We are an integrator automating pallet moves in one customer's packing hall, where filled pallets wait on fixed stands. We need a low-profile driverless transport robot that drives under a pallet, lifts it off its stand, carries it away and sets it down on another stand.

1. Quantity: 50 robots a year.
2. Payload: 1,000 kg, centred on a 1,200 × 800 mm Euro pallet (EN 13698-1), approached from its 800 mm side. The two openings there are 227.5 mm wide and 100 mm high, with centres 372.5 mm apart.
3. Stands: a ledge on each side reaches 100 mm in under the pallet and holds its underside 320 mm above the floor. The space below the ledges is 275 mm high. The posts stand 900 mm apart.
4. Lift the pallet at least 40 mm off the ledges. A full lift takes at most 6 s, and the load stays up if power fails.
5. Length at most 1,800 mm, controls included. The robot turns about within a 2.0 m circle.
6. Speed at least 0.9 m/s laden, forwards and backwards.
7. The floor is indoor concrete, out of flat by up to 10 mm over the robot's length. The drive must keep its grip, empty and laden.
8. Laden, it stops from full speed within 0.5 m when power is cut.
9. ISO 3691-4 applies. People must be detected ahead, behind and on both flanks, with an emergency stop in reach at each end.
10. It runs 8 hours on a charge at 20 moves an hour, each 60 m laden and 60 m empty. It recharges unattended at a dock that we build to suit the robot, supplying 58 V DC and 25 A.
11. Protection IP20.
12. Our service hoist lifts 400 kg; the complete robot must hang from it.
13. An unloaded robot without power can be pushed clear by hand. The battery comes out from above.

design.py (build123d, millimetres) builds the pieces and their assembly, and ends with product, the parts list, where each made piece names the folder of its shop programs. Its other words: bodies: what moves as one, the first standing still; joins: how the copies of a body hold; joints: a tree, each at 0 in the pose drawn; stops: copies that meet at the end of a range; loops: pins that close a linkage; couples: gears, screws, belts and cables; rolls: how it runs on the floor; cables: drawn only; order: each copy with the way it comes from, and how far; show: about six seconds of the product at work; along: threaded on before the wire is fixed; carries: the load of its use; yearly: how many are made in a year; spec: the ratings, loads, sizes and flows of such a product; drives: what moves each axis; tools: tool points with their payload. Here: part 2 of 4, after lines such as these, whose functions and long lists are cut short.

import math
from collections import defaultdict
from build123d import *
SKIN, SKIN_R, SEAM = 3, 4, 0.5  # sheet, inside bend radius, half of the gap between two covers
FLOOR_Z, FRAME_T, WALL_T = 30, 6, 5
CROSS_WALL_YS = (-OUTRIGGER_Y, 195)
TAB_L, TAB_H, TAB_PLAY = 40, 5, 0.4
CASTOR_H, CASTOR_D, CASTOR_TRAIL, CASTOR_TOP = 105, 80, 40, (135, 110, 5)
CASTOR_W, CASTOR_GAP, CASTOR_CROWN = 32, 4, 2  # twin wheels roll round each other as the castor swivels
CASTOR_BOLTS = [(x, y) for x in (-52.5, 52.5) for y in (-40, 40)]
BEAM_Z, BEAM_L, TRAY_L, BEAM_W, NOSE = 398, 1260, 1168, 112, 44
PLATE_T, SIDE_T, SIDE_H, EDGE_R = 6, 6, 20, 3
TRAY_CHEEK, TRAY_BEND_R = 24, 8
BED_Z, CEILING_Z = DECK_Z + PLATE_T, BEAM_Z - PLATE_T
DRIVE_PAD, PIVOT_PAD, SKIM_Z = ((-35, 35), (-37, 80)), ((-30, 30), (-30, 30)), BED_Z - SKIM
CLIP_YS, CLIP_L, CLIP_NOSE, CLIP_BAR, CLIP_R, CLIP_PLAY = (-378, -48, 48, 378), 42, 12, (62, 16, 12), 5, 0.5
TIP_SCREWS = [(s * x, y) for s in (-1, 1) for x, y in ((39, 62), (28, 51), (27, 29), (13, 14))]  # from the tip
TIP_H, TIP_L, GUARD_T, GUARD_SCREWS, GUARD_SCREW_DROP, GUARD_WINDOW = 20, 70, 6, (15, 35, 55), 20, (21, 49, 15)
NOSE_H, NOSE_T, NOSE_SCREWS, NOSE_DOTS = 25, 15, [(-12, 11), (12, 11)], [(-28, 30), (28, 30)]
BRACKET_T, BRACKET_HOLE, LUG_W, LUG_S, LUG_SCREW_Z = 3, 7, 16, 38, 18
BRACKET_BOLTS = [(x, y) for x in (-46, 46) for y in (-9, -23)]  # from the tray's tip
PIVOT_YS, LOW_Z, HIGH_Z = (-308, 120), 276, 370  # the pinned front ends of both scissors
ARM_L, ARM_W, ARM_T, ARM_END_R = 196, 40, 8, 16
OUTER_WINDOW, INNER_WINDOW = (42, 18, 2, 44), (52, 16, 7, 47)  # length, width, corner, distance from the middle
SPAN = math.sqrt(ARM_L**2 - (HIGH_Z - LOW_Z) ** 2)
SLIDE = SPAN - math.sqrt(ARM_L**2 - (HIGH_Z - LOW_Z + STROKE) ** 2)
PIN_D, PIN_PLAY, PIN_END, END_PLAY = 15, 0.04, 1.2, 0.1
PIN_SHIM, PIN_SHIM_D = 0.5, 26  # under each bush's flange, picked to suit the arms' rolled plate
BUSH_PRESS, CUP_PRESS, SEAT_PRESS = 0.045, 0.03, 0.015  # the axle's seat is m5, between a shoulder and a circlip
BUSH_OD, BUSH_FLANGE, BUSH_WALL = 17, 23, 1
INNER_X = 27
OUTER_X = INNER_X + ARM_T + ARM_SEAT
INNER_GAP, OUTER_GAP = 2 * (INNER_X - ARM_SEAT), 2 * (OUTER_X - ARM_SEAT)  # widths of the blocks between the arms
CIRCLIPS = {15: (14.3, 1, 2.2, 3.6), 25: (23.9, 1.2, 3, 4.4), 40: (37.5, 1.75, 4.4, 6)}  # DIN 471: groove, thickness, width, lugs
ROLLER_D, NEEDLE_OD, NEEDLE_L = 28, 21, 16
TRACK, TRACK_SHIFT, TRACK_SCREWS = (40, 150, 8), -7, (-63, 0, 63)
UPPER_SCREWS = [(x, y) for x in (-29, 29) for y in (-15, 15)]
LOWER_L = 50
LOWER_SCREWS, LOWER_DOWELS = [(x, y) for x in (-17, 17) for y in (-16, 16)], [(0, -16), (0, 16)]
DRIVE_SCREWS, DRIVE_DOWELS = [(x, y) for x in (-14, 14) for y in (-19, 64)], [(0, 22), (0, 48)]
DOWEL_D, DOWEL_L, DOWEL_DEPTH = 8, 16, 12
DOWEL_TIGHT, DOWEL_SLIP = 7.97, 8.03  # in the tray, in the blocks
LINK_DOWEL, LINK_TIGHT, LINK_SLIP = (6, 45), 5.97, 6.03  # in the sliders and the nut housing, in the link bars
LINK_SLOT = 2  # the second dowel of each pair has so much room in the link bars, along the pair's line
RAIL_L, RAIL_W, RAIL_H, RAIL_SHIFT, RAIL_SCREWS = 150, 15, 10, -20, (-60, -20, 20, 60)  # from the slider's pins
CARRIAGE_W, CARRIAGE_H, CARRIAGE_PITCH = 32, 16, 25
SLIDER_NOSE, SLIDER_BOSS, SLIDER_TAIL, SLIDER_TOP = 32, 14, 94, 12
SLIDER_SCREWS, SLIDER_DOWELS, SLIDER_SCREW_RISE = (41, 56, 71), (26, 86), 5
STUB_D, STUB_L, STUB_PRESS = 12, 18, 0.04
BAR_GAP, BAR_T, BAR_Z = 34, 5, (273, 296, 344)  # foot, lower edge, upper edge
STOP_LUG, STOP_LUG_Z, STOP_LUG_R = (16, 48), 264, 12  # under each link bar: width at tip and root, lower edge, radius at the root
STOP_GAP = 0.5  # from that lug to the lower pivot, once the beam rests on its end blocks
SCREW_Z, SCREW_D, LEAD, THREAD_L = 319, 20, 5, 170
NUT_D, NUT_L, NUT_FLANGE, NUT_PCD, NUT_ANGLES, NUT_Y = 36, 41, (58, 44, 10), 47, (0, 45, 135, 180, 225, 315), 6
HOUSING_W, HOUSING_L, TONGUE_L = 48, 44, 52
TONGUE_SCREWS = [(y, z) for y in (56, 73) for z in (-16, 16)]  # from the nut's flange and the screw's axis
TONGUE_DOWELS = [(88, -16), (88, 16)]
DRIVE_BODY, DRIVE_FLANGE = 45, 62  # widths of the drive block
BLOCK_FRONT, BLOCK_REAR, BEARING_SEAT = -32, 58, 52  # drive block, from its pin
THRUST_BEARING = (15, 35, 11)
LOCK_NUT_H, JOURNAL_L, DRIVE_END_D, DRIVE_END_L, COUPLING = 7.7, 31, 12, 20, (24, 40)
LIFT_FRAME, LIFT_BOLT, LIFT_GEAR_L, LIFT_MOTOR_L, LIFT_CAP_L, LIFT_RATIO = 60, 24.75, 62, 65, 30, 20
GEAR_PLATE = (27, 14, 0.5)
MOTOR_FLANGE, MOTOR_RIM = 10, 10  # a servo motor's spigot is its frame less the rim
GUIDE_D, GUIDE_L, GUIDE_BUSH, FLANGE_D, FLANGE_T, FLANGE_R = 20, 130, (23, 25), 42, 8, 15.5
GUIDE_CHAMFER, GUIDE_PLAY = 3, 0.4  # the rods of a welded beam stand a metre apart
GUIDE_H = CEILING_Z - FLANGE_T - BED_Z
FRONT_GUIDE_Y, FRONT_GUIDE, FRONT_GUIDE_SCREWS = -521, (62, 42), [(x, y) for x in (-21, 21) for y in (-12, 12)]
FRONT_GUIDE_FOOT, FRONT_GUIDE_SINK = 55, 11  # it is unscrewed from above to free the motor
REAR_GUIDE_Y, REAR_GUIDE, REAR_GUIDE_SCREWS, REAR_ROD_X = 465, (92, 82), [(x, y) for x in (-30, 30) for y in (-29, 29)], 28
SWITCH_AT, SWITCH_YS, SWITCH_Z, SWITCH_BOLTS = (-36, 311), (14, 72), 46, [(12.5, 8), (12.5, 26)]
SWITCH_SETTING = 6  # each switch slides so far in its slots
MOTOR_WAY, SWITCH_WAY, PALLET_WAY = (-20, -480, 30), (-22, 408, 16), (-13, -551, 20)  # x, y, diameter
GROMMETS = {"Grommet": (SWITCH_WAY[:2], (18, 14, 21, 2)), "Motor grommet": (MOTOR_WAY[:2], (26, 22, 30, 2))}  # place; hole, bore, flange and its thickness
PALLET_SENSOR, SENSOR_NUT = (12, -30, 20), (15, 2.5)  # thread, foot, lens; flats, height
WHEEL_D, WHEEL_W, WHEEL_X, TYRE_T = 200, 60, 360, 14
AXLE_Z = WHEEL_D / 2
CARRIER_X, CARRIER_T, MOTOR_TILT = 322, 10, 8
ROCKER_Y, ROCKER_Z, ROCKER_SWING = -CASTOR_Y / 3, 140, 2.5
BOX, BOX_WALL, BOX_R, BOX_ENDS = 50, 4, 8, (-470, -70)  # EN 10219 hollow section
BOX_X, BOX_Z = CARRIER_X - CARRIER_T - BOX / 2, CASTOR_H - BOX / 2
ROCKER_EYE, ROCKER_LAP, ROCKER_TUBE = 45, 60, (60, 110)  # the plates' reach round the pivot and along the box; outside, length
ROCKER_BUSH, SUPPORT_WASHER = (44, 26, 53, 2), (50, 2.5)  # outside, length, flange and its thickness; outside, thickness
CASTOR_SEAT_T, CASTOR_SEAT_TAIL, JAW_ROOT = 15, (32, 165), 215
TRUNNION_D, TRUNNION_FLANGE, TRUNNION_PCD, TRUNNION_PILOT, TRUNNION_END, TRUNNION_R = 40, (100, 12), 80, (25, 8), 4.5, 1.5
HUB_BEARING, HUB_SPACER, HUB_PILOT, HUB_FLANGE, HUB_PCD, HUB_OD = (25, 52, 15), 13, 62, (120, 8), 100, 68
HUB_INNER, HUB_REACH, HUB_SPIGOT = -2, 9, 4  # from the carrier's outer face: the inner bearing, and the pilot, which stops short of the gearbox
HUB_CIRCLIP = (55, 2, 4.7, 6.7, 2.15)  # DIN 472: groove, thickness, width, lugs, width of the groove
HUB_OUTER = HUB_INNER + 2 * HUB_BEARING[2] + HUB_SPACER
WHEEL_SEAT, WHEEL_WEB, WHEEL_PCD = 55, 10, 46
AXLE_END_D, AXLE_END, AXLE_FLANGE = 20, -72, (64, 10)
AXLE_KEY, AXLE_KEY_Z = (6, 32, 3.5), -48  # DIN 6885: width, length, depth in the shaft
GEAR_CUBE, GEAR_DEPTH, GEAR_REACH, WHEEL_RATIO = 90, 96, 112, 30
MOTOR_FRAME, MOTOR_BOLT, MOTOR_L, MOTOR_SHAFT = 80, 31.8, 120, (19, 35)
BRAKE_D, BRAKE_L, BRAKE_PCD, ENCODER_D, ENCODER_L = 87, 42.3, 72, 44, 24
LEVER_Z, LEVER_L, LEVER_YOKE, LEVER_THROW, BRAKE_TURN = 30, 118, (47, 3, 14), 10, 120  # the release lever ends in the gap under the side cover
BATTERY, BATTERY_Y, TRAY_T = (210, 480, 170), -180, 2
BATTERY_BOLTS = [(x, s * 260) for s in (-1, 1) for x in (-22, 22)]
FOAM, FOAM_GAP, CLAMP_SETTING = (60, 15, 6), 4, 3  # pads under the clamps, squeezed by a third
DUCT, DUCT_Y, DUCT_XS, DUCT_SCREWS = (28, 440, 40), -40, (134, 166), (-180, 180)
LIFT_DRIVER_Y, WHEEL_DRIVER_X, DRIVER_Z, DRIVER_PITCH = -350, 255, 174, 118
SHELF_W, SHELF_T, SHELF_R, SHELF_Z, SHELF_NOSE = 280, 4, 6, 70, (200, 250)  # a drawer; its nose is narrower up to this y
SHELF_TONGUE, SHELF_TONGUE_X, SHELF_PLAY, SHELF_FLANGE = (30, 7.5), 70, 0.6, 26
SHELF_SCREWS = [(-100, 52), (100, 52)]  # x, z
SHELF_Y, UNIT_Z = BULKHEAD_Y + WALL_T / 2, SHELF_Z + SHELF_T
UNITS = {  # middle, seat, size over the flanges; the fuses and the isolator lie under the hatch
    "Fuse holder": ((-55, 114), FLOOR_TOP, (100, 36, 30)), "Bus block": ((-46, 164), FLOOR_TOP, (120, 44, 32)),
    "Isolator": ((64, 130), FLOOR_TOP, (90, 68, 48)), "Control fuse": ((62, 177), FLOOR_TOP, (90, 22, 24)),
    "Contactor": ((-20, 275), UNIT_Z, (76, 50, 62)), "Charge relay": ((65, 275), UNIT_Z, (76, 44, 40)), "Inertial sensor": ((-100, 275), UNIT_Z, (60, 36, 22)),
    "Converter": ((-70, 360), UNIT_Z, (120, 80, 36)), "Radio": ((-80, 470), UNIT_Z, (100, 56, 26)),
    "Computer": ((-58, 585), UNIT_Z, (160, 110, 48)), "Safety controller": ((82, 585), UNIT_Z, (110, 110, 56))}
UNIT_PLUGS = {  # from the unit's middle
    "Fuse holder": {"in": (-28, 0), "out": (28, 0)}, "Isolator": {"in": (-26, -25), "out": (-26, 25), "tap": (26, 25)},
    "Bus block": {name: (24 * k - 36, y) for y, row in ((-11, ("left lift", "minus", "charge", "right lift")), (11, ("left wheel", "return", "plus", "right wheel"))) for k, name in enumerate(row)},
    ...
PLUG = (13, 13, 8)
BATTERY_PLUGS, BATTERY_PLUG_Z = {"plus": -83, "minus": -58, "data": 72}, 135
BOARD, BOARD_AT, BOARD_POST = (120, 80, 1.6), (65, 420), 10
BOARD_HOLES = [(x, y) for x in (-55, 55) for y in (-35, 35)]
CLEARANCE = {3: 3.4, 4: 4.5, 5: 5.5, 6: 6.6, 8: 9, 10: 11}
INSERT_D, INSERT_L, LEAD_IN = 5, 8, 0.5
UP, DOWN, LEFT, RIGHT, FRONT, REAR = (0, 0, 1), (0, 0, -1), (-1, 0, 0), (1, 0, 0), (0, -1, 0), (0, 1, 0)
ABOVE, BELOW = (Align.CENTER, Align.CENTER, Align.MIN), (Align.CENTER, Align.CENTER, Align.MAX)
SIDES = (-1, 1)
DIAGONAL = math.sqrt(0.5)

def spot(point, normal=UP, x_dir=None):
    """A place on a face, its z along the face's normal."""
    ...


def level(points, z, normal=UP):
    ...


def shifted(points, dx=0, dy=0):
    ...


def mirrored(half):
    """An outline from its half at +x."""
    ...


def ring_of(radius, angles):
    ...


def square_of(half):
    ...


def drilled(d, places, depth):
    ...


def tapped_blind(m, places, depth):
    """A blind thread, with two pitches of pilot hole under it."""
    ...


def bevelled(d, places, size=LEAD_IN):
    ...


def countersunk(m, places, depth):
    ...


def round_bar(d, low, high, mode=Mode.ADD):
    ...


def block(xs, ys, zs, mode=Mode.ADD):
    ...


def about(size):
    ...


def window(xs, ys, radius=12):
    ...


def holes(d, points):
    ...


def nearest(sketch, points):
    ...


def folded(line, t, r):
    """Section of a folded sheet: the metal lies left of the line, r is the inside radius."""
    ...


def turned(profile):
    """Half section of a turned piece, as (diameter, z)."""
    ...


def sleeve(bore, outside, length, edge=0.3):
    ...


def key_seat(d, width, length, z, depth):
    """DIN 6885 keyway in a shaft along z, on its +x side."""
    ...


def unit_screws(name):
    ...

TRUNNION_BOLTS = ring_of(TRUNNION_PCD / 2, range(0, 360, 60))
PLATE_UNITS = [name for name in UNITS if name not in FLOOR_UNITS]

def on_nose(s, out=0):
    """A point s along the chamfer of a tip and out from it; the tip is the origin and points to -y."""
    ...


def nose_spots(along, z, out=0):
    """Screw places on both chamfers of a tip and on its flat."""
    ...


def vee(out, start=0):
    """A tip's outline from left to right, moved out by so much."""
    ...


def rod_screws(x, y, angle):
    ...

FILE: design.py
def make_tip_block():
    with BuildPart() as tip:
        with BuildSketch():
            inside = BEAM_W / 2 - SIDE_T - CLIP_PLAY
            Polygon(*vee(0, (BEAM_W / 2 - inside) / DIAGONAL), (inside, TIP_L), (-inside, TIP_L), align=None)
            window(about(38), (42, TIP_L + 20), 7)
        extrude(amount=-TIP_H)
        tapped_blind(5, level(TIP_SCREWS, 0), 7.5)
        tapped_blind(3, nose_spots(GUARD_SCREWS, PLATE_T - GUARD_SCREW_DROP), 7)
    return tip.part


def guard_screws(notched):
    places = nose_spots(GUARD_SCREWS, -GUARD_SCREW_DROP, GUARD_T)
    return places[:1] + places[2:] if notched else places


def nose_guard(notched):
    with BuildPart() as guard:
        with BuildSketch() as outline:
            Polygon(*vee(GUARD_T), *reversed(vee(0)), align=None)
            fillet(nearest(outline, vee(GUARD_T)[1:3]), GUARD_T)
        extrude(amount=-PLATE_T - TIP_H)
        outer = Wire.make_polygon([(x, y, 0) for x, y in vee(GUARD_T)], close=False)
        fillet(guard.edges().group_by(Axis.Z)[-1].filter_by(lambda e: outer.distance_to(e @ 0.5) < 1), EDGE_R)
        countersunk(3, guard_screws(notched), GUARD_T)
        if notched:
            start, end, height = GUARD_WINDOW
            with BuildSketch(Plane.XY.offset(-PLATE_T - TIP_H)):
                Polygon(*[(-x, y) for x, y in (on_nose(start, -1), on_nose(end, -1), on_nose(end, GUARD_T + 1), on_nose(start, GUARD_T + 1))], align=None)
            extrude(amount=height, mode=Mode.SUBTRACT)
    return guard.part


def make_nose_guard():
    return nose_guard(False)


def make_notched_guard():
    return nose_guard(True)


def make_nose_block():
    with BuildPart() as nose:
        start = TRAY_CHEEK + 1
        with BuildSketch() as outline:
            Polygon(*vee(0, start), *reversed(vee(-NOSE_T, start)), align=None)
            fillet(nearest(outline, vee(-NOSE_T, start)[1:3]), 6.5)
        extrude(amount=NOSE_H)
        drilled(3, level(NOSE_DOTS, NOSE_H), NOSE_H)
        drilled(5, level(NOSE_SCREWS, NOSE_H), NOSE_H)
        tapped_blind(6, nose_spots([LUG_S], LUG_SCREW_Z - PLATE_T), 10.5)
    return nose.part


def make_deck_bracket():
    with BuildPart() as bracket:
        root, half = 2 * BRACKET_T, LUG_W / 2
        with BuildSketch() as base:
            relief = [(half, -root - 9), (22, -root - 9), on_nose(LUG_S + half, root + 11)]
            wing = [on_nose(LUG_S - half, root + 5), (50, 20), (62, 8), (62, -18), (46, -34)]
            Polygon(*mirrored([(half, -root), *relief, on_nose(LUG_S + half, root), on_nose(LUG_S - half, root), *wing]), align=None)
            fillet(nearest(base, mirrored(relief + wing[1:])), 3)
            holes(BRACKET_HOLE, BRACKET_BOLTS)
        extrude(amount=BRACKET_T)
        for place in nose_spots([LUG_S], 0):
            normal = place.z_axis.direction
            extrude(Plane(place.position, x_dir=normal, z_dir=normal.cross(Vector(UP))) * folded([(0, LUG_SCREW_Z), (0, 0), (root + 2, 0)], BRACKET_T, BRACKET_T), amount=half, both=True)
        with Locations(*nose_spots([LUG_S], LUG_SCREW_Z)):
            Cylinder(half, BRACKET_T, align=ABOVE)
        drilled(BRACKET_HOLE, nose_spots([LUG_S], LUG_SCREW_Z, BRACKET_T), BRACKET_T)
    return bracket.part


def guide_block(size, rods):
    with BuildPart() as guide:
        with BuildSketch() as outline:
            Rectangle(*size)
            chamfer(outline.vertices(), GUIDE_CHAMFER)
        extrude(amount=GUIDE_H)
        tops = level(rods, GUIDE_H)
        drilled(GUIDE_D + 1, tops, GUIDE_H)
        drilled(GUIDE_BUSH[0], tops, GUIDE_BUSH[1])
        bevelled(GUIDE_BUSH[0], tops)
    return guide.part


def make_front_guide_block():
    with BuildPart() as guide:
        add(guide_block(FRONT_GUIDE, [(0, 0)]))
        drilled(CLEARANCE[6], level(FRONT_GUIDE_SCREWS, GUIDE_H), GUIDE_H)
        drilled(FRONT_GUIDE_SINK, level(FRONT_GUIDE_SCREWS, GUIDE_H), GUIDE_H - FRONT_GUIDE_FOOT)
    return guide.part


def make_rear_guide_block():
    with BuildPart() as guide:
        add(guide_block(REAR_GUIDE, [(s * REAR_ROD_X, 0) for s in SIDES]))
        tapped_blind(6, level(REAR_GUIDE_SCREWS, 0, DOWN), 12)
    return guide.part


def make_guide_rod():
    with BuildPart() as rod:
        round_bar(GUIDE_D - GUIDE_PLAY, 0, GUIDE_L)
        chamfer(rod.edges().filter_by(GeomType.CIRCLE), 1)
        tapped_blind(6, [spot((0, 0, GUIDE_L))], 12)
    return rod.part


def make_rod_flange():
    with BuildPart() as flange:
        add(sleeve(GUIDE_D - GUIDE_PLAY + PIN_PLAY, FLANGE_D, FLANGE_T, LEAD_IN))
        drilled(5, level(rod_screws(0, 0, 0), FLANGE_T), FLANGE_T)
    return flange.part


def make_track():
    with BuildPart() as track:
        with BuildSketch():
            RectangleRounded(*TRACK[:2], 4)
            holes(5, [(0, y) for y in TRACK_SCREWS])
        extrude(amount=TRACK[2])
    return track.part


# ================================================================ lift module: scissors
def scissor_arm(opening):
    with BuildPart() as arm:
        pins = [(x, 0) for x in (-ARM_L / 2, 0, ARM_L / 2)]
        with BuildSketch():
            with BuildLine():
                for s in SIDES:
                    ThreePointArc((-ARM_L / 2, s * ARM_END_R), (0, s * ARM_W / 2), (ARM_L / 2, s * ARM_END_R))
                    ThreePointArc((s * ARM_L / 2, ARM_END_R), (s * (ARM_L / 2 + ARM_END_R), 0), (s * ARM_L / 2, -ARM_END_R))
            make_face()
            with Locations(*[(s * opening[3], 0) for s in SIDES]):
                RectangleRounded(*opening[:3], mode=Mode.SUBTRACT)
            holes(BUSH_OD, pins)
        extrude(amount=ARM_T)
        bevelled(BUSH_OD, level(pins, 0, DOWN))
    return arm.part


def make_outer_arm():
    return scissor_arm(OUTER_WINDOW)


def make_inner_arm():
    return scissor_arm(INNER_WINDOW)


def pin_bore(width, z, d=PIN_D):
    """The reamed bore of a pivot pin, along x."""
    ends = [spot((s * width / 2, 0, z), (s, 0, 0)) for s in SIDES]
    drilled(d, ends[:1], width)
    bevelled(d, ends)


def dowel_holes(points):
    drilled(DOWEL_SLIP, level(points, 0, DOWN), DOWEL_DEPTH)
    drilled(DOWEL_SLIP - 0.2, level(points, 0, DOWN), DOWEL_DEPTH + 1)


SHORT_GRIP, LONG_GRIP = (2 * (x + ARM_T + END_PLAY) for x in (INNER_X, OUTER_X))
CENTRE_GRIP = (LONG_GRIP - INNER_GAP) / 2 - PIN_SHIM
GROOVE_W = CIRCLIPS[PIN_D][1] + 0.1


def pivot_pin(grip):
    """A ground pin with DIN 471 grooves this far apart."""
    with BuildPart() as pin:
        round_bar(PIN_D - PIN_PLAY, *about(grip + 2 * (GROOVE_W + PIN_END)))
        chamfer(pin.edges().filter_by(GeomType.CIRCLE), 0.3)
        for z in (-grip / 2 - GROOVE_W, grip / 2):
            with BuildSketch(Plane.XY.offset(z)):
                Circle(PIN_D)
                Circle(CIRCLIPS[PIN_D][0] / 2, mode=Mode.SUBTRACT)
            extrude(amount=GROOVE_W, mode=Mode.SUBTRACT)
    return pin.part


def make_short_pin():
    return pivot_pin(SHORT_GRIP)


def make_long_pin():
    return pivot_pin(LONG_GRIP)


def make_centre_pin():
    return pivot_pin(CENTRE_GRIP)


STUB_GRIP = (LONG_GRIP - OUTER_GAP) / 2


def make_stub_pin():
    """Pressed into a slider up to its shoulder, at z = 0."""
    with BuildPart() as pin:
        shank, journal, groove, end = STUB_D + STUB_PRESS, PIN_D - PIN_PLAY, CIRCLIPS[PIN_D][0], STUB_GRIP + GROOVE_W + PIN_END
        revolve(turned([(0, -STUB_L), (shank - 1, -STUB_L), (shank, LEAD_IN - STUB_L), (shank, 0), (journal, 0), (journal, STUB_GRIP), (groove, STUB_GRIP),
                        (groove, end - PIN_END), (journal, end - PIN_END), (journal, end - 0.3), (journal - 0.6, end), (0, end)]), Axis.Z)
    return pin.part


def make_roller():
    return sleeve(NEEDLE_OD, ROLLER_D, INNER_GAP, LEAD_IN)


def make_upper_pivot():
    with BuildPart() as pivot:
        drop = CEILING_Z - HIGH_Z
        block(about(OUTER_GAP), about(44), (-drop - 12, 0))
        chamfer(pivot.edges().filter_by(Axis.X).group_by(Axis.Z)[0], 8)
        pin_bore(OUTER_GAP, -drop)
        tapped_blind(5, level(UPPER_SCREWS, 0), 11.5)
    return pivot.part


def make_lower_pivot():
    with BuildPart() as pivot:
        block(about(INNER_GAP), about(LOWER_L), (0, LOW_Z - SKIM_Z + 14))
        chamfer(pivot.edges().filter_by(Axis.X).group_by(Axis.Z)[-1], 8)
        pin_bore(INNER_GAP, LOW_Z - SKIM_Z)
        tapped_blind(6, level(LOWER_SCREWS, 0, DOWN), 12)
        dowel_holes(LOWER_DOWELS)
    return pivot.part


def make_drive_block():
    """Lower pivot of the front scissor, thrust bearing housing, gearbox seat and upper stop in one."""
    with BuildPart() as drive:
        axis, stop = SCREW_Z - SKIM_Z, SPAN - SLIDER_NOSE - SLIDE
        top = axis + LIFT_FRAME / 2 + 1
        with BuildSketch(Plane.YZ) as side:
            Polygon((BLOCK_FRONT, 0), (stop, 0), (stop, 26), (BLOCK_REAR, 26), (BLOCK_REAR, top - 8), (BLOCK_REAR - 8, top), (BLOCK_FRONT, top), align=None)
            fillet(nearest(side, [(BLOCK_REAR, 26)]), 9)
        extrude(amount=DRIVE_BODY / 2, both=True)
        block(about(INNER_GAP), (BLOCK_FRONT, 20), (0, top))
        block(about(DRIVE_FLANGE), (BLOCK_FRONT, -ARM_END_R - 2), (0, top))
        pin_bore(INNER_GAP, LOW_Z - SKIM_Z)
        mouth = [spot((0, BLOCK_FRONT, axis), FRONT)]
        drilled(THRUST_BEARING[1], mouth, BEARING_SEAT - BLOCK_FRONT)
        drilled(25, mouth, BLOCK_REAR - BLOCK_FRONT)
        bevelled(THRUST_BEARING[1], mouth)
        tapped_blind(5, [spot((x, BLOCK_FRONT, axis + z), FRONT) for x, z in square_of(LIFT_BOLT)], 9.5)
        tapped_blind(8, level(DRIVE_SCREWS, 0, DOWN), 16)
        dowel_holes(DRIVE_DOWELS)
    return drive.part


CARRIAGE_BOLTS = square_of(CARRIAGE_PITCH / 2)
SLIDER_SEAT, SLIDER_SINK = SKIM_Z + CARRIAGE_H - LOW_Z, 4


def make_slider():
    """A saddle: the rail's carriage lies between its legs, right under the scissor's pins."""
    with BuildPart() as slider:
        roots = [(s * BAR_GAP / 2, e * SLIDER_BOSS) for s in SIDES for e in SIDES]
        with BuildSketch(Plane.XY.offset(SLIDER_SEAT)) as plan:
            Rectangle(OUTER_GAP, 2 * SLIDER_BOSS)
            with Locations((0, -SLIDER_NOSE)):
                Rectangle(BAR_GAP, SLIDER_NOSE + SLIDER_TAIL, align=(Align.CENTER, Align.MIN))
            fillet(nearest(plan, roots), 4.2)
        extrude(amount=SLIDER_TOP - SLIDER_SEAT)
        with BuildSketch(Plane.XY.offset(SLIDER_SEAT)):
            Rectangle(OUTER_GAP, 2 * SLIDER_BOSS)
            Rectangle(CARRIAGE_W + 1, 2 * SLIDER_BOSS, mode=Mode.SUBTRACT)
        extrude(amount=-SLIDER_BOSS - SLIDER_SEAT)
        pin_bore(OUTER_GAP, 0, STUB_D)
        drilled(CLEARANCE[3], level(CARRIAGE_BOLTS, SLIDER_TOP), SLIDER_TOP - SLIDER_SEAT)
        drilled(6, level(CARRIAGE_BOLTS, SLIDER_TOP), SLIDER_SINK)
        for d, ys in ((6, SLIDER_SCREWS), (LINK_TIGHT, SLIDER_DOWELS)):
            drilled(d, [spot((BAR_GAP / 2, y, SLIDER_SCREW_RISE), RIGHT) for y in ys], BAR_GAP)
    return slider.part


def make_nut_housing():
    with BuildPart() as housing:
        height = about(NUT_FLANGE[0])
        block(about(HOUSING_W), (0, HOUSING_L), height)
        block(about(BAR_GAP), (HOUSING_L, HOUSING_L + TONGUE_L), height)
        mouth = [spot((0, 0, 0), FRONT)]
        drilled(NUT_D, mouth, NUT_L + 1)
        drilled(SCREW_D + 2, mouth, HOUSING_L + TONGUE_L)
        bevelled(NUT_D, mouth)
        tapped_blind(6, [spot((x, 0, z), FRONT) for z, x in ring_of(NUT_PCD / 2, NUT_ANGLES)], 12)
        for d, points in ((6, TONGUE_SCREWS), (LINK_TIGHT, TONGUE_DOWELS)):
            drilled(d, [spot((BAR_GAP / 2, y, z), RIGHT) for y, z in points], BAR_GAP)
    return housing.part


SCISSOR_PITCH = PIVOT_YS[1] - PIVOT_YS[0]
BAR_HOLES = [(y + dy, SLIDER_SCREW_RISE) for dy in (0, SCISSOR_PITCH) for y in SLIDER_SCREWS] + shifted(TONGUE_SCREWS, NUT_Y, SCREW_Z - LOW_Z)
BAR_DOWELS = [[(y + dy, SLIDER_SCREW_RISE) for y in SLIDER_DOWELS] for dy in (0, SCISSOR_PITCH)] + [shifted(TONGUE_DOWELS, NUT_Y, SCREW_Z - LOW_Z)]
BAR_SLOTS = [(second, math.degrees(math.atan2(second[1] - first[1], second[0] - first[0]))) for first, second in BAR_DOWELS]  # middle, direction


def make_link_bar():
    """Ties both sliders to the nut, and its lug is the nut's lower stop; the origin is on the front slider's pins."""
    with BuildPart() as bar:
        foot, low, high = (z - LOW_Z for z in BAR_Z)
        toe, heel, neck, end = SLIDER_BOSS + 4.5, SLIDER_TAIL + 11, NUT_Y + HOUSING_L + 3, SCISSOR_PITCH + SLIDER_TAIL
        stop, tip = SCISSOR_PITCH - SPAN - LOWER_L / 2 - STOP_GAP, STOP_LUG_Z - LOW_Z
        roots = [(stop - STOP_LUG[1], low), (stop, low)]
        lug = [roots[0], (stop - STOP_LUG[0], tip), (stop, tip), roots[1]]
        corners = [(toe, foot), (heel, foot), (heel, low), *lug, (SCISSOR_PITCH + toe, low), (SCISSOR_PITCH + toe, foot), (end, foot), (end, high - 24), (end - 30, high),
                   (neck, high), (neck, SLIDER_TOP + 1), (toe, SLIDER_TOP + 1)]
        with BuildSketch() as outline:
            Polygon(*corners, align=None)
            fillet(nearest(outline, [corner for corner in corners if corner not in roots]), 3)
            fillet(nearest(outline, roots), STOP_LUG_R)
            holes(CLEARANCE[6], BAR_HOLES)
            holes(LINK_SLIP, [first for first, _ in BAR_DOWELS])
            with Locations(*[Location(middle, angle) for middle, angle in BAR_SLOTS]):
                SlotCenterToCenter(LINK_SLOT, LINK_SLIP, mode=Mode.SUBTRACT)
        extrude(amount=BAR_T)
    return bar.part


COUPLING_KEYWAY = DRIVE_END_D / 2 + 1.8


def make_coupling():
    with BuildPart() as coupling:
        add(sleeve(DRIVE_END_D, *COUPLING, LEAD_IN))
        block((0, COUPLING_KEYWAY), about(4), (0, COUPLING[1]), Mode.SUBTRACT)  # DIN 6885 keyway
    return coupling.part


GEAR_SPIGOT = 3
SPACER_L = BEARING_SEAT - BLOCK_FRONT - 2 * THRUST_BEARING[2] - GEAR_SPIGOT


def make_thrust_spacer():
    return sleeve(30, THRUST_BEARING[1] - 0.1, SPACER_L)


SWITCH_SCREWS = [(y, SWITCH_Z + s * 8) for y in SWITCH_YS for s in SIDES]
SWITCH_SHEET, SWITCH_SIZE = 2, (10, 16, 28)


def make_switch_bracket():
    with BuildPart() as bracket:
        length = SWITCH_YS[1] + SWITCH_SIZE[1] / 2 + 1
        extrude(Plane.XZ * folded([(0, SWITCH_Z + 16), (0, 0), (19, 0)], SWITCH_SHEET, SWITCH_SHEET), amount=-length)
        block((0, 19), (34, length), (0, SIDE_H), Mode.SUBTRACT)  # clears the edge clip
        drilled(CLEARANCE[4], level(SWITCH_BOLTS, SWITCH_SHEET), SWITCH_SHEET)
        with BuildSketch(Plane.YZ):
            with Locations(*SWITCH_SCREWS):
                SlotCenterToCenter(SWITCH_SETTING, CLEARANCE[3])
        extrude(amount=SWITCH_SHEET, mode=Mode.SUBTRACT)
    return bracket.part


# ================================================================ lift module: bought parts
def flanged_bush(bore, seat, length, flange, wall):
    """Its flange stands on z = 0."""
    with BuildPart() as bush:
        outside = seat + BUSH_PRESS
        revolve(turned([(bore, wall - length), (outside - 0.4, wall - length), (outside, 0.6 + wall - length), (outside, 0), (flange, 0), (flange, wall), (bore, wall)]), Axis.Z)
    return bush.part


def make_arm_bush():
    return flanged_bush(PIN_D, BUSH_OD, ARM_T + BUSH_WALL, BUSH_FLANGE, BUSH_WALL)


def make_guide_bush():
    return sleeve(GUIDE_D, GUIDE_BUSH[0] + BUSH_PRESS, GUIDE_BUSH[1])


def circlip(shaft):
    groove, thickness, width, lug = CIRCLIPS[shaft]
    with BuildPart() as ring:
        with BuildSketch():
            with Locations((0, 0.2 * width)):
                Circle(groove / 2 + 0.8 * width)
            with Locations((0, -groove / 2)):
                RectangleRounded(3 * lug, 1.6 * lug, 1)
            Circle(groove / 2, mode=Mode.SUBTRACT)
            Rectangle(0.9 * lug, shaft, align=(Align.CENTER, Align.MAX), mode=Mode.SUBTRACT)
        extrude(amount=thickness)
    return ring.part


def make_pin_circlip():
    return circlip(PIN_D)


def flat_ring(bore, outside, thickness):
    with BuildPart() as ring:
        round_bar(outside, 0, thickness)
        round_bar(bore, 0, thickness, Mode.SUBTRACT)
    return ring.part


def make_shim_ring():
    return flat_ring(PIN_D, PIN_SHIM_D, PIN_SHIM)


def make_needle_cup():
    with BuildPart() as cup:
        add(sleeve(PIN_D + 0.8, NEEDLE_OD + CUP_PRESS, NEEDLE_L))
        round_bar(NEEDLE_OD - 2, 1, NEEDLE_L - 1, Mode.SUBTRACT)
    return cup.part


def make_needle_cage():
    with BuildPart() as cage:
        round_bar(NEEDLE_OD - 2.04, 1.1, NEEDLE_L - 1.1)
        round_bar(PIN_D, 0, NEEDLE_L, Mode.SUBTRACT)
    return cage.part


def rail_section(play):
    half, waist = RAIL_W / 2 + play, RAIL_W / 2 - 1.2 + play
    with BuildSketch(Plane.XZ) as section:
        Polygon(*mirrored([(half, 0), (half, 4.5), (waist, 5.8), (waist, 6.8), (half, 8), (half, RAIL_H + play)]), align=None)
    return section.sketch


def make_rail():
    with BuildPart() as rail:
        extrude(rail_section(0), amount=RAIL_L / 2, both=True)
        drilled(4, level([(0, y) for y in RAIL_SCREWS], 0, DOWN), 8)
    return rail.part


def make_rail_carriage():
    with BuildPart() as carriage:
        block(about(CARRIAGE_W), about(43.4), (4, CARRIAGE_H))
        block(about(CARRIAGE_W - 1), about(58.8), (4.3, CARRIAGE_H - 0.5))  # end caps with wipers
        extrude(rail_section(0.05), amount=RAIL_L / 2, both=True, mode=Mode.SUBTRACT)
        drilled(3, level(square_of(CARRIAGE_PITCH / 2), CARRIAGE_H), 4.5)
    return carriage.part


SCREW_KEY_Z = -JOURNAL_L - DRIVE_END_L / 2
GEAR_SHOULDER = BEARING_SEAT - BLOCK_FRONT - JOURNAL_L - COUPLING[1] - 2 * END_PLAY


def make_ball_screw():
    with BuildPart() as screw:
        end, journal = -JOURNAL_L - DRIVE_END_L, THRUST_BEARING[0]
        revolve(turned([(0, end), (DRIVE_END_D - 1, end), (DRIVE_END_D, end + 0.5), (DRIVE_END_D, -JOURNAL_L), (journal, -JOURNAL_L), (journal, 0),
                        (SCREW_D, 0), (SCREW_D, THREAD_L - 1), (SCREW_D - 2, THREAD_L), (0, THREAD_L)]), Axis.Z)
        extrude(key_seat(DRIVE_END_D, 4, 16, SCREW_KEY_Z, 2.5), amount=4, mode=Mode.SUBTRACT)
    return screw.part


def make_ball_nut():
    with BuildPart() as nut:
        diameter, flats, thickness = NUT_FLANGE
        with BuildSketch():
            Circle(diameter / 2)
            Rectangle(diameter, flats, mode=Mode.INTERSECT)
            holes(CLEARANCE[6], ring_of(NUT_PCD / 2, NUT_ANGLES))
        extrude(amount=-thickness)
        round_bar(NUT_D - 0.02, 0, NUT_L)
        chamfer(nut.edges().group_by(Axis.Z)[-1], 0.8)
        round_bar(SCREW_D + 0.1, -thickness, NUT_L, Mode.SUBTRACT)
    return nut.part


def make_thrust_inner_ring():
    return sleeve(THRUST_BEARING[0], 21.4, THRUST_BEARING[2], 0.1)


def make_thrust_outer_ring():
    return sleeve(21.5, *THRUST_BEARING[1:])


def make_lock_nut():
    with BuildPart() as nut:
        bore, top = THRUST_BEARING[0], LOCK_NUT_H
        revolve(turned([(bore, 0), (21, 0), (24, 2), (24, top - 1.5), (21, top), (bore, top)]), Axis.Z)  # its face bears on the inner ring alone
        with PolarLocations(12, 4):
            Box(3, 4, 2 * top, mode=Mode.SUBTRACT)
    return nut.part


def parallel_key(width, length):
    """DIN 6885 A, lying along z with its height along +x."""
    with BuildPart() as key:
        extrude(key_seat(0, width, length, 0, 0), amount=width)
    return key.part


def make_screw_key():
    return parallel_key(4, 16)


def servo_body(frame, bolt, hole, length):
    """A square servo motor behind its flange at z = 0, its corners relieved for the screws."""
    with BuildPart() as motor:
        with BuildSketch():
            RectangleRounded(frame, frame, 3)
            holes(hole, square_of(bolt))
        extrude(amount=-MOTOR_FLANGE)
        with BuildSketch(Plane.XY.offset(-MOTOR_FLANGE)):
            Rectangle(frame, frame)
            with Locations(*square_of(frame / 2)):
                RectangleRounded(frame - 2 * bolt + 2 * hole, frame - 2 * bolt + 2 * hole, 3, mode=Mode.SUBTRACT)
        extrude(amount=MOTOR_FLANGE - length)
        round_bar(frame - MOTOR_RIM - 0.02, 0, 2.5)  # spigot
    return motor.part


def servo_rotor(shaft, nose, core, length, rear_shaft, tail, play=0):
    """Shaft and magnet core; with play, the room that they turn in."""
    with BuildPart() as rotor:
        round_bar(shaft + play, -MOTOR_FLANGE, nose)
        round_bar(rear_shaft + play, -tail - play, -MOTOR_FLANGE)
        round_bar(core + play, 10 - length - play, -MOTOR_FLANGE + play)
    return rotor.part


def shaft_key(shaft, width, zs, mode=Mode.ADD):
    block((0, shaft / 2 + 0.4 * width), about(width), zs, mode)


def make_lift_gearbox():
    with BuildPart() as case:
        with BuildSketch():
            RectangleRounded(LIFT_FRAME, LIFT_FRAME, 3)
            holes(CLEARANCE[5], square_of(LIFT_BOLT))
        extrude(amount=-LIFT_GEAR_L)
        round_bar(THRUST_BEARING[1] - 0.02, 0, GEAR_SPIGOT)
        end = -LIFT_GEAR_L
        revolve(turned([(0, GEAR_SPIGOT), (17.1, GEAR_SPIGOT), (17.1, -9.9), (44.1, -9.9), (44.1, -36.1), (20.1, -36.1), (20.1, end + 3), (LIFT_FRAME - MOTOR_RIM, end + 3), (LIFT_FRAME - MOTOR_RIM, end), (0, end)]),
                Axis.Z, mode=Mode.SUBTRACT)
    return case.part


def make_gearbox_plate():
    with BuildPart() as plate:
        with BuildSketch():
            RectangleRounded(*GEAR_PLATE[:2], 1.5)
        extrude(amount=GEAR_PLATE[2])
    return plate.part


def make_lift_gearbox_output():
    with BuildPart() as output:
        round_bar(44, -36, -10)  # planet carrier
        round_bar(17, -10, GEAR_SHOULDER)
        round_bar(DRIVE_END_D, GEAR_SHOULDER, GEAR_SHOULDER + 19)
        extrude(key_seat(DRIVE_END_D, 4, 16, GEAR_SHOULDER + 9.5, 2.5), amount=4, mode=Mode.SUBTRACT)
    return output.part


def make_lift_gearbox_input():
    with BuildPart() as hub:
        round_bar(20, 3.1 - LIFT_GEAR_L, -36.2)
        round_bar(11, -LIFT_GEAR_L, -40, Mode.SUBTRACT)
        shaft_key(11, 4, (-LIFT_GEAR_L, -40), Mode.SUBTRACT)
    return hub.part


LIFT_GLAND = (-LIFT_FRAME / 2 - 4, -14, MOTOR_WAY[1] - PIVOT_YS[0] - BLOCK_FRONT + LIFT_GEAR_L)  # over its cable way


def make_lift_motor():
    """Local x points up."""
    with BuildPart() as motor:
        add(servo_body(LIFT_FRAME, LIFT_BOLT, CLEARANCE[5], LIFT_MOTOR_L))
        with BuildSketch(Plane.XY.offset(-LIFT_MOTOR_L)) as cap:  # brake and encoder
            Rectangle(LIFT_FRAME - 2, LIFT_FRAME - 2)
            chamfer(cap.vertices(), 16.5)
        extrude(amount=-LIFT_CAP_L)
        with Locations(spot(LIFT_GLAND, RIGHT)):
            Cylinder(6, 16, align=ABOVE)  # gland of the flying lead, whose plug passes the grommet
        add(servo_rotor(11, 20, 30, LIFT_MOTOR_L, 11, LIFT_MOTOR_L + 22, 0.1), mode=Mode.SUBTRACT)
    return motor.part


def make_lift_motor_rotor():
    with BuildPart() as rotor:
        add(servo_rotor(11, 20, 30, LIFT_MOTOR_L, 11, LIFT_MOTOR_L + 22))
        shaft_key(11, 4, (5, 19))
    return rotor.part


def make_end_switch():
    with BuildPart() as switch:
        block((0, SWITCH_SIZE[0]), about(SWITCH_SIZE[1]), about(SWITCH_SIZE[2]))
        chamfer(switch.edges().filter_by(Axis.X), 1.5)
        drilled(3, [spot((0, 0, z - SWITCH_Z), LEFT) for _, z in SWITCH_SCREWS[:2]], 7)
    return switch.part


def make_pallet_sensor():
    with BuildPart() as sensor:
        round_bar(*PALLET_SENSOR)
        drilled(9, [spot((0, 0, PALLET_SENSOR[2]))], 0.5)  # lens
    return sensor.part


def make_grommet(name):
    with BuildPart() as grommet:
        hole, bore, flange, lip = GROMMETS[name][1]
        revolve(turned([(bore, -lip), (hole - 1, -lip), (hole + 1.2, 0), (hole, 0), (hole, FRAME_T), (flange, FRAME_T), (flange, FRAME_T + lip), (bore, FRAME_T + lip)]), Axis.Z)
    return grommet.part


def make_cable_tie():
    with BuildPart() as tie:
        with BuildSketch() as loop:
            Rectangle(*FRONT_GUIDE)
            chamfer(loop.vertices(), GUIDE_CHAMFER)
            inside = loop.sketch
            offset(amount=1.2)
            with Locations((2 - FRONT_GUIDE[0] / 2, -FRONT_GUIDE[1] / 2)):
                Rectangle(6, 7)  # head
            add(inside, mode=Mode.SUBTRACT)
        extrude(amount=3.6)
    return tie.part

# ================================================================ travel drive
HUB_BOLTS = ring_of(HUB_PCD / 2, range(45, 360, 90))
WHEEL_BOLTS = ring_of(WHEEL_PCD / 2, range(0, 360, 45))
BRAKE_BOLTS = ring_of(BRAKE_PCD / 2, (0, 120, 240))
ENCODER_BOLTS = [(0, s * 27) for s in SIDES]
AXLE_CLIP_Z = HUB_INNER - CIRCLIPS[HUB_BEARING[0]][1] - 0.1
AXLE_SHOULDER = -CARRIER_T - 0.5
AXLE_JOURNAL, AXLE_TAIL = HUB_BEARING[0] + SEAT_PRESS, AXLE_END_D - PIN_PLAY
TRUNNION_JOURNAL = TRUNNION_D - PIN_PLAY
TUBE_START = TRUNNION_FLANGE[1] + END_PLAY + ROCKER_BUSH[3]  # along the trunnion, from the pivot plate
WASHER_START = TUBE_START + ROCKER_TUBE[1] + ROCKER_BUSH[3] + END_PLAY
TRUNNION_GROOVE = (WASHER_START + SUPPORT_WASHER[1], WASHER_START + SUPPORT_WASHER[1] + CIRCLIPS[TRUNNION_D][1] + 0.1)


def make_trunnion():
    with BuildPart() as pin:
        (flange, thick), (pilot, reach), (near, far), journal = TRUNNION_FLANGE, TRUNNION_PILOT, TRUNNION_GROOVE, TRUNNION_JOURNAL
        pilot, groove, end = pilot - PIN_PLAY, CIRCLIPS[TRUNNION_D][0], far + TRUNNION_END
        revolve(turned([(0, -reach), (pilot - 2, -reach), (pilot, 1 - reach), (pilot, 0), (flange, 0), (flange, thick), (journal, thick), (journal, near), (groove, near),
                        (groove, far), (journal, far), (journal, end - 1), (journal - 2, end), (0, end)]), Axis.Z)
        fillet(pin.edges().filter_by(GeomType.CIRCLE).filter_by_position(Axis.Z, thick - 0.1, thick + 0.1).sort_by(SortBy.RADIUS)[0], TRUNNION_R)
        drilled(CLEARANCE[10], level(TRUNNION_BOLTS, thick), thick)
    return pin.part


def make_carrier():
    """The rocker's outer plate; the origin is on the wheel's axis."""
    with BuildPart() as carrier:
        with BuildSketch() as outline:
            rim, rise, front = HUB_FLANGE[0] / 2 + 2, ROCKER_Z - AXLE_Z, ROCKER_Y - ROCKER_LAP
            low, high = (BOX_Z + z - AXLE_Z for z in about(BOX))
            Polygon((rim, -rim), (rim, rim), (ROCKER_Y, rise + ROCKER_EYE), (ROCKER_Y - ROCKER_EYE, rise + ROCKER_EYE), (front, high), (front, low), (-2 * rim, low), (-rim, -rim), align=None)
            fillet(outline.vertices(), 20)
            holes(ROCKER_TUBE[0] + TAB_PLAY, [(ROCKER_Y, rise)])
            holes(HUB_PILOT, [(0, 0)])
            holes(CLEARANCE[8], ring_of(HUB_PCD / 2, range(45 + MOTOR_TILT, 360, 90)))
        extrude(amount=CARRIER_T)
    return carrier.part


def make_rocker_cheek():
    """The rocker's inner plate; the origin is on the pivot."""
    with BuildPart() as cheek:
        with BuildSketch() as outline:
            Polygon(*mirrored([(ROCKER_LAP, BOX_Z - BOX / 4 - ROCKER_Z), (ROCKER_EYE - 3, ROCKER_EYE)]), align=None)
            fillet(outline.vertices(), 20)
            holes(ROCKER_TUBE[0] + TAB_PLAY, [(0, 0)])
        extrude(amount=CARRIER_T)
    return cheek.part


def make_rocker_box():
    with BuildPart() as box:
        with BuildSketch(Plane.XZ.offset(-BOX_ENDS[1])):
            RectangleRounded(BOX, BOX, BOX_R)
            RectangleRounded(BOX - 2 * BOX_WALL, BOX - 2 * BOX_WALL, BOX_R - BOX_WALL, mode=Mode.SUBTRACT)
        extrude(amount=BOX_ENDS[1] - BOX_ENDS[0])
    return box.part


def make_rocker_tube():
    return sleeve(ROCKER_BUSH[0], *ROCKER_TUBE, 1)


def make_castor_seat():
    """Lies on the rocker's box; the origin is over the castor's kingpin."""
    with BuildPart() as seat:
        with BuildSketch() as outline:
            x, y = CASTOR_TOP[0] / 2, CASTOR_TOP[1] / 2
            Polygon(*mirrored([(x, -y), (x, y), CASTOR_SEAT_TAIL]), align=None)
            fillet(outline.vertices(), 12)
            holes(8, CASTOR_BOLTS)
        extrude(amount=CASTOR_SEAT_T)
    return seat.part


def make_rocker_bush():
    with BuildPart() as bush:
        add(flanged_bush(TRUNNION_D, *ROCKER_BUSH))
        bevelled(TRUNNION_D, [spot((0, 0, ROCKER_BUSH[3]))], TRUNNION_R)
    return bush.part


def make_hub():
    with BuildPart() as hub:
        (flange, thick), seat, end, pilot = HUB_FLANGE, HUB_BEARING[1], HUB_OUTER + 3, HUB_PILOT - 0.4
        groove, flank = HUB_CIRCLIP[0], HUB_INNER - HUB_CIRCLIP[4]
        revolve(turned([(seat + 1, -HUB_REACH), (pilot - 1, -HUB_REACH), (pilot, 0.5 - HUB_REACH), (pilot, 0), (flange, 0), (flange, thick), (HUB_OD, thick), (HUB_OD, end - 1), (HUB_OD - 2, end),
                        (seat - 6, end), (seat - 6, HUB_OUTER), (seat, HUB_OUTER), (seat, HUB_INNER), (groove, HUB_INNER), (groove, flank), (seat, flank), (seat, 0.5 - HUB_REACH)]), Axis.Z)
        drilled(CLEARANCE[8], level(HUB_BOLTS, thick), thick)
    return hub.part


def make_hub_circlip():
    groove, thickness, width, lug, _ = HUB_CIRCLIP
    with BuildPart() as ring:
        with BuildSketch():
            Circle(groove / 2)
            with Locations((0, -0.2 * width)):
                Circle(groove / 2 - 0.8 * width, mode=Mode.SUBTRACT)
            with Locations((0, lug / 2 + 2 - groove / 2)):
                RectangleRounded(3 * lug, lug - 1, 1)
            Rectangle(0.9 * lug, groove, align=(Align.CENTER, Align.MAX), mode=Mode.SUBTRACT)
        extrude(amount=thickness)
    return ring.part


def make_inner_spacer():
    return sleeve(HUB_BEARING[0] + 0.1, 32, HUB_SPACER)


def make_outer_spacer():
    return sleeve(45, HUB_BEARING[1] - 0.1, HUB_SPACER)


def make_axle():
    with BuildPart() as axle:
        journal, pilot = AXLE_JOURNAL, HUB_BEARING[0]
        groove, back, end = CIRCLIPS[HUB_BEARING[0]][0], WHEEL_SEAT - AXLE_FLANGE[1], WHEEL_SEAT + WHEEL_WEB
        revolve(turned([(0, AXLE_END), (AXLE_TAIL - 2, AXLE_END), (AXLE_TAIL, AXLE_END + 1), (AXLE_TAIL, AXLE_SHOULDER), (journal - 1, AXLE_SHOULDER), (journal, AXLE_SHOULDER + 0.5),
                        (journal, AXLE_CLIP_Z), (groove, AXLE_CLIP_Z), (groove, HUB_INNER), (journal, HUB_INNER), (journal, HUB_OUTER), (32, HUB_OUTER), (32, back),
                        (AXLE_FLANGE[0], back), (AXLE_FLANGE[0], WHEEL_SEAT), (pilot, WHEEL_SEAT), (pilot, end - 1), (pilot - 2, end), (0, end)]), Axis.Z)
        extrude(key_seat(AXLE_END_D, *AXLE_KEY[:2], AXLE_KEY_Z, AXLE_KEY[2]), amount=AXLE_KEY[0], mode=Mode.SUBTRACT)
        drilled(6, level(WHEEL_BOLTS, WHEEL_SEAT), WHEEL_SEAT - back)
    return axle.part


def make_axle_key():
    return parallel_key(*AXLE_KEY[:2])


def make_axle_circlip():
    return circlip(HUB_BEARING[0])


def make_hub_inner_ring():
    return sleeve(HUB_BEARING[0], 33.6, HUB_BEARING[2], 0.1)


def make_hub_outer_ring():
    return sleeve(33.7, *HUB_BEARING[1:])


WHEEL_ZS = [WHEEL_X - CARRIER_X + z for z in about(WHEEL_W)]


def make_wheel_centre():
    with BuildPart() as centre:
        rim = WHEEL_D - 2 * TYRE_T
        round_bar(rim, *WHEEL_ZS)
        round_bar(rim - 16, *WHEEL_ZS, Mode.SUBTRACT)
        with BuildSketch(Plane.XY.offset(WHEEL_SEAT)):
            Circle(rim / 2 - 4)
            holes(HUB_BEARING[0] + 0.04, [(0, 0)])
            holes(CLEARANCE[6], WHEEL_BOLTS)
            holes(30, ring_of(55, range(0, 360, 60)))
        extrude(amount=WHEEL_WEB)
    return centre.part


def make_tyre():
    with BuildPart() as tyre:
        round_bar(WHEEL_D, *WHEEL_ZS)
        fillet(tyre.edges().filter_by(GeomType.CIRCLE), 3)
        round_bar(WHEEL_D - 2 * TYRE_T, *WHEEL_ZS, Mode.SUBTRACT)
    return tyre.part


GEAR_INPUT = spot((GEAR_REACH, 0, -GEAR_DEPTH / 2), LEFT, DOWN)  # the motor's seat, in the gearbox


def gear_output(play=0):
    with BuildPart() as output:
        round_bar(34 + play, 6 - GEAR_DEPTH - play, -1.5 + play)
        round_bar(72 + play, -GEAR_DEPTH / 2 - 25 - play, -GEAR_DEPTH / 2 - 15 + play)  # bevel wheel
    return output.part


def gear_input(play=0):
    with BuildPart() as sun:
        round_bar(30 + play, 3.1 - play, GEAR_REACH - 18 + play)
        round_bar(56 + play, 38 - play, 58 + play)  # planetary stage
    return sun.part


def make_wheel_gearbox():
    with BuildPart() as case:
        block(about(GEAR_CUBE), about(GEAR_CUBE), (-GEAR_DEPTH, 0))
        chamfer(case.edges().filter_by(Axis.Z), 4)
        with BuildSketch(Plane(GEAR_INPUT)):
            RectangleRounded(MOTOR_FRAME, MOTOR_FRAME, 3)
            holes(6, square_of(MOTOR_BOLT))
        extrude(amount=12)
        with Locations(GEAR_INPUT):
            Cylinder(MOTOR_FRAME / 2 - 1, GEAR_REACH - GEAR_CUBE / 2, align=ABOVE)
            Cylinder((MOTOR_FRAME - MOTOR_RIM) / 2, 3, align=ABOVE, mode=Mode.SUBTRACT)
        round_bar(HUB_BEARING[1] - 0.02, 0, HUB_SPIGOT)  # centres it in the hub
        round_bar(44, -1.4, CARRIER_T, Mode.SUBTRACT)
        drilled(8, level(HUB_BOLTS, 0), 16)
        add([gear_output(0.1), GEAR_INPUT * gear_input(0.1)], mode=Mode.SUBTRACT)
    return case.part


def make_wheel_gearbox_output():
    with BuildPart() as output:
        add(gear_output())
        round_bar(AXLE_END_D, -GEAR_DEPTH, 0, Mode.SUBTRACT)
        block((0, AXLE_END_D / 2 + 2.8), about(6), (-GEAR_DEPTH, 0), Mode.SUBTRACT)
    return output.part


def make_wheel_gearbox_input():
    with BuildPart() as sun:
        add(gear_input())
        round_bar(MOTOR_SHAFT[0], 0, MOTOR_SHAFT[1] + 1, Mode.SUBTRACT)
        shaft_key(MOTOR_SHAFT[0], 6, (0, MOTOR_SHAFT[1] + 1), Mode.SUBTRACT)
    return sun.part


MOTOR_TAIL = MOTOR_L + BRAKE_L + ENCODER_L - 6
MOTOR_PLUG = (MOTOR_FRAME / 2 + 9, 0, -MOTOR_L + 10)


def make_wheel_motor():
    """Local x points up."""
    with BuildPart() as motor:
        add(servo_body(MOTOR_FRAME, MOTOR_BOLT, CLEARANCE[6], MOTOR_L))
        block((MOTOR_FRAME / 2, MOTOR_PLUG[0] + 9), about(22), (MOTOR_PLUG[2], MOTOR_PLUG[2] + 30))  # keyed socket
        drilled(4, level(BRAKE_BOLTS, -MOTOR_L, DOWN), 10)
        add(servo_rotor(*MOTOR_SHAFT, 42, MOTOR_L, 14, MOTOR_TAIL, 0.1), mode=Mode.SUBTRACT)
    return motor.part


def make_wheel_motor_rotor():
    with BuildPart() as rotor:
        add(servo_rotor(*MOTOR_SHAFT, 42, MOTOR_L, 14, MOTOR_TAIL))
        shaft_key(MOTOR_SHAFT[0], 6, (7, 32))
        shaft_key(14, 5, (-MOTOR_L - 23, -MOTOR_L - 7))
        shaft_key(14, 3, (4 - MOTOR_TAIL, 14 - MOTOR_TAIL))  # for the encoder
    return rotor.part


def make_brake():
    with BuildPart() as brake:
        revolve(turned([(25, 0), (BRAKE_D, 0), (BRAKE_D, 6), (63, 6), (63, 5.9), (25, 5.9)]), Axis.Z)  # friction flange
        revolve(turned([(25, 12.1), (BRAKE_D - 1, 12.1), (BRAKE_D - 1, 17), (BRAKE_D, 17), (BRAKE_D, BRAKE_L - 1), (BRAKE_D - 2, BRAKE_L), (25, BRAKE_L)]), Axis.Z)  # armature and coil
        with Locations(*level(BRAKE_BOLTS, 3)):
            Cylinder(4, 12, align=ABOVE)
        with Locations(*[spot((0, s * (BRAKE_D / 2 - 1), LEVER_Z), (0, s, 0)) for s in SIDES]):
            Cylinder(3, 9, align=ABOVE)  # pivots of the release lever
        drilled(4.3, level(BRAKE_BOLTS, BRAKE_L), BRAKE_L)
        drilled(3, level(ENCODER_BOLTS, BRAKE_L), 8)
    return brake.part


def make_brake_lever():
    """Pulled back past its centre, it holds the armature off the disc."""
    with BuildPart() as lever:
        inside, t, width = LEVER_YOKE
        with BuildSketch(Plane.XY.offset(LEVER_Z)):
            Circle(inside + t)
            Circle(inside, mode=Mode.SUBTRACT)
            split(bisect_by=Plane.YZ.offset(-width / 2))
        extrude(amount=width / 2, both=True)
        with Locations(spot((0, 0, LEVER_Z), RIGHT)):
            add(knobbed_rod(inside + 1, LEVER_L))
        drilled(6.1, [spot((0, BRAKE_D, LEVER_Z), REAR)], 2 * BRAKE_D)
    return lever.part


def knobbed_rod(start, end):
    with BuildPart() as rod:
        round_bar(20, end - 24, end)
        fillet(rod.edges().filter_by(GeomType.CIRCLE), 5)
        round_bar(8, start, end - 20)
    return rod.part


def make_brake_disc():
    with BuildPart() as disc:
        round_bar(62, 6, 12)
        round_bar(24.9, 6, 24)
        round_bar(14, 0, 24, Mode.SUBTRACT)
        shaft_key(14, 5, (0, 24), Mode.SUBTRACT)
    return disc.part


def make_encoder():
    with BuildPart() as encoder:
        with BuildSketch():
            SlotOverall(62, 12, rotation=90)
            holes(CLEARANCE[3], ENCODER_BOLTS)
        extrude(amount=2)
        round_bar(ENCODER_D, 0, ENCODER_L)
        block((0, ENCODER_D / 2 + 6), about(12), (6, 18))  # keyed socket
        revolve(turned([(0, 0), (20.1, 0), (20.1, 7.9), (34.1, 7.9), (34.1, 10.1), (20.1, 10.1), (20.1, ENCODER_L - 4), (0, ENCODER_L - 4)]), Axis.Z, mode=Mode.SUBTRACT)
    return encoder.part


def make_encoder_disc():
    with BuildPart() as disc:
        round_bar(20, 1, 16)
        round_bar(34, 8, 10)
        round_bar(14, 0, 16, Mode.SUBTRACT)
        shaft_key(14, 3, (0, 16), Mode.SUBTRACT)
    return disc.part


CASTOR_AXLE = (0, CASTOR_TRAIL, CASTOR_D / 2 - CASTOR_H)


def make_castor_top():
    with BuildPart() as top:
        with BuildSketch():
            RectangleRounded(*CASTOR_TOP[:2], 12)
            holes(CLEARANCE[8], CASTOR_BOLTS)
        extrude(amount=-CASTOR_TOP[2])
        revolve(turned([(0, -5), (70, -5), (70, -14), (20, -14), (20, -20.1), (40, -20.1), (40, -25), (0, -25)]), Axis.Z)  # ball races and kingpin
    return top.part


def make_castor_fork():
    with BuildPart() as fork:
        inside, (_, y, z) = CASTOR_W + CASTOR_GAP / 2 + 0.1, CASTOR_AXLE
        with BuildSketch(Plane.XY.offset(-14)):
            RectangleRounded(2 * inside + 10, 64, 4)
            Circle(10.05, mode=Mode.SUBTRACT)
        extrude(amount=-6)
        for x in (-inside - 5, inside):
            with BuildSketch(Plane.YZ.offset(x)):
                Polygon((-28, -20), (y - 12, z - 7), (y + 14, z), (28, -20), align=None)
                with Locations((y, z)):
                    Circle(14)
            extrude(amount=5)
        with Locations(spot(CASTOR_AXLE, RIGHT)):
            Cylinder(6, 2 * inside + 14)
            Cylinder(9, CASTOR_GAP - 0.2)
    return fork.part


def make_castor_wheel():
    with BuildPart() as wheel:
        half, edge = CASTOR_W / 2, CASTOR_D / 2 - CASTOR_CROWN
        with BuildSketch(Plane.XZ):
            with BuildLine():
                Polyline((edge, -half), (6.04, -half), (6.04, half), (edge, half))
                ThreePointArc((edge, half), (CASTOR_D / 2, 0), (edge, -half))
            make_face()
        revolve(axis=Axis.Z)
    return wheel.part


# ================================================================ supply, controls and sensors
def make_battery_tray():
    with BuildPart() as tray:
        half = BATTERY[0] / 2 + 1 + TRAY_T
        extrude(Plane.XZ * folded([(-half, 25), (-half, 0), (half, 0), (half, 25)], TRAY_T, TRAY_T), amount=BATTERY[1] / 2 + 30, both=True)
        drilled(CLEARANCE[6], level(BATTERY_BOLTS, TRAY_T), TRAY_T)
    return tray.part


def make_battery_clamp():
    with BuildPart() as clamp:
        lip = BATTERY[2] + FOAM_GAP
        extrude(Plane.YZ * folded([(-22, lip), (0, lip), (0, 0), (30, 0)], SKIN, SKIN), amount=35, both=True)
        with BuildSketch():
            with Locations(*[(x, y - BATTERY[1] / 2) for x, y in BATTERY_BOLTS if y > 0]):
                SlotCenterToCenter(CLAMP_SETTING, CLEARANCE[6], rotation=90)
        extrude(amount=SKIN, mode=Mode.SUBTRACT)
    return clamp.part


def make_battery_pad():
    """Drawn at its free thickness; the origin is that of its clamp."""
    with BuildPart() as pad:
        with Locations((0, -6 - FOAM[1] / 2, BATTERY[2] + FOAM_GAP)):
            Box(*FOAM, align=BELOW)
    return pad.part


def make_battery():
    with BuildPart() as battery:
        Box(*BATTERY, align=ABOVE)
        fillet(battery.edges(), 4)
        with Locations(*[spot((x, BATTERY[1] / 2, BATTERY_PLUG_Z), REAR) for x in BATTERY_PLUGS.values()]):
            Cylinder(9, PLUG[2], align=ABOVE)
        with Locations(*[(0, s * 150, BATTERY[2]) for s in SIDES]):
            Box(110, 40, 36, mode=Mode.SUBTRACT)  # sunk handles
        with Locations(*[spot((0, s * 150, BATTERY[2] - 6), RIGHT) for s in SIDES]):
            Cylinder(5, 112)
    return battery.part


BOARD_POSTS = shifted(BOARD_HOLES, *BOARD_AT)


def make_electronics_plate():
    """Its tongues rest in the cross wall, and its flange is screwed to the rear bulkhead; the origin is inside the fold."""
    with BuildPart() as plate:
        (width, length), (nose, step), front = SHELF_TONGUE, SHELF_NOSE, CROSS_WALL_YS[1] + WALL_T / 2 + 1 - SHELF_Y
        extrude(Plane.YZ * folded([(step - SHELF_Y, 0), (0, 0), (0, -SHELF_FLANGE)], SHELF_T, SHELF_R), amount=SHELF_W / 2, both=True)
        block(about(nose), (front, step - SHELF_Y), (0, SHELF_T))
        with BuildSketch() as tongues:
            with Locations(*[(s * SHELF_TONGUE_X, front) for s in SIDES]):
                Rectangle(width, length + 1, align=(Align.CENTER, Align.MAX))
            chamfer(tongues.vertices().group_by(Axis.Y)[0], 2)
        extrude(amount=SHELF_T)
        drilled(CLEARANCE[6], [spot((x, SHELF_T, z - SHELF_Z), REAR) for x, z in SHELF_SCREWS], SHELF_T)
        drilled(4, level(shifted([p for name in PLATE_UNITS for p in unit_screws(name)], dy=-SHELF_Y), SHELF_T), SHELF_T)
        drilled(3, level(shifted(BOARD_POSTS, dy=-SHELF_Y), SHELF_T), SHELF_T)
    return plate.part


def make_io_board():
    with BuildPart() as board:
        with BuildSketch():
            Rectangle(*BOARD[:2])
            holes(3.2, BOARD_HOLES)
        extrude(amount=BOARD[2])
    return board.part


def make_unit(name, ribs=0):
    """A bought device with two mounting ears and keyed sockets on top."""
    length, width, height = UNITS[name][2]
    with BuildPart() as unit:
        with BuildSketch():
            RectangleRounded(length, width, 3)
            holes(CLEARANCE[4], [(s * (length / 2 - 5), 0) for s in SIDES])
        extrude(amount=SKIN)
        with BuildSketch():
            RectangleRounded(length - 20, width, 3)
        extrude(amount=height)
        if ribs:
            with Locations((0, 0, height)), GridLocations(1, 7, 1, ribs):
                Box(length - 70, 3, 12, mode=Mode.SUBTRACT)  # cooling fins
        with Locations(*level(UNIT_PLUGS[name].values(), height)):
            Box(*PLUG, align=ABOVE)
    return unit.part


def make_isolator_knob():
    with BuildPart() as knob:
        round_bar(36, 0, 8)
        with BuildSketch():
            SlotOverall(44, 10, rotation=90)
        extrude(amount=24)
    return knob.part


DRIVER, DRIVER_PLUG_X, DRIVER_PLUG_ZS = (75, 106, 34), 22, (-25, 0, 25)


def make_servo_driver():
    with BuildPart() as driver:
        with BuildSketch():
            RectangleRounded(DRIVER[0], DRIVER_PITCH + 12, 3)
            holes(CLEARANCE[4], [(0, s * DRIVER_PITCH / 2) for s in SIDES])
        extrude(amount=SKIN)
        Box(*DRIVER, align=ABOVE)
        with Locations((0, 0, DRIVER[2])), GridLocations(8, 1, 8, 1):
            Box(3, DRIVER[1], 8, mode=Mode.SUBTRACT)
        with Locations(*[(0, z, DRIVER_PLUG_X) for z in DRIVER_PLUG_ZS]):
            Box(DRIVER[0] + 8, *PLUG[:2])  # keyed sockets on both sides
    return driver.part


def make_duct():
    with BuildPart() as duct:
        width, length, height = DUCT
        Box(width, length, height, align=ABOVE)
        block(about(width - 3), about(length), (2, height), Mode.SUBTRACT)
        with Locations((0, 0, height)), GridLocations(1, 40, 1, 10):
            Box(width, 8, 1.4 * height, mode=Mode.SUBTRACT)
        drilled(CLEARANCE[4], level([(0, y) for y in DUCT_SCREWS], 2), 2)
    return duct.part
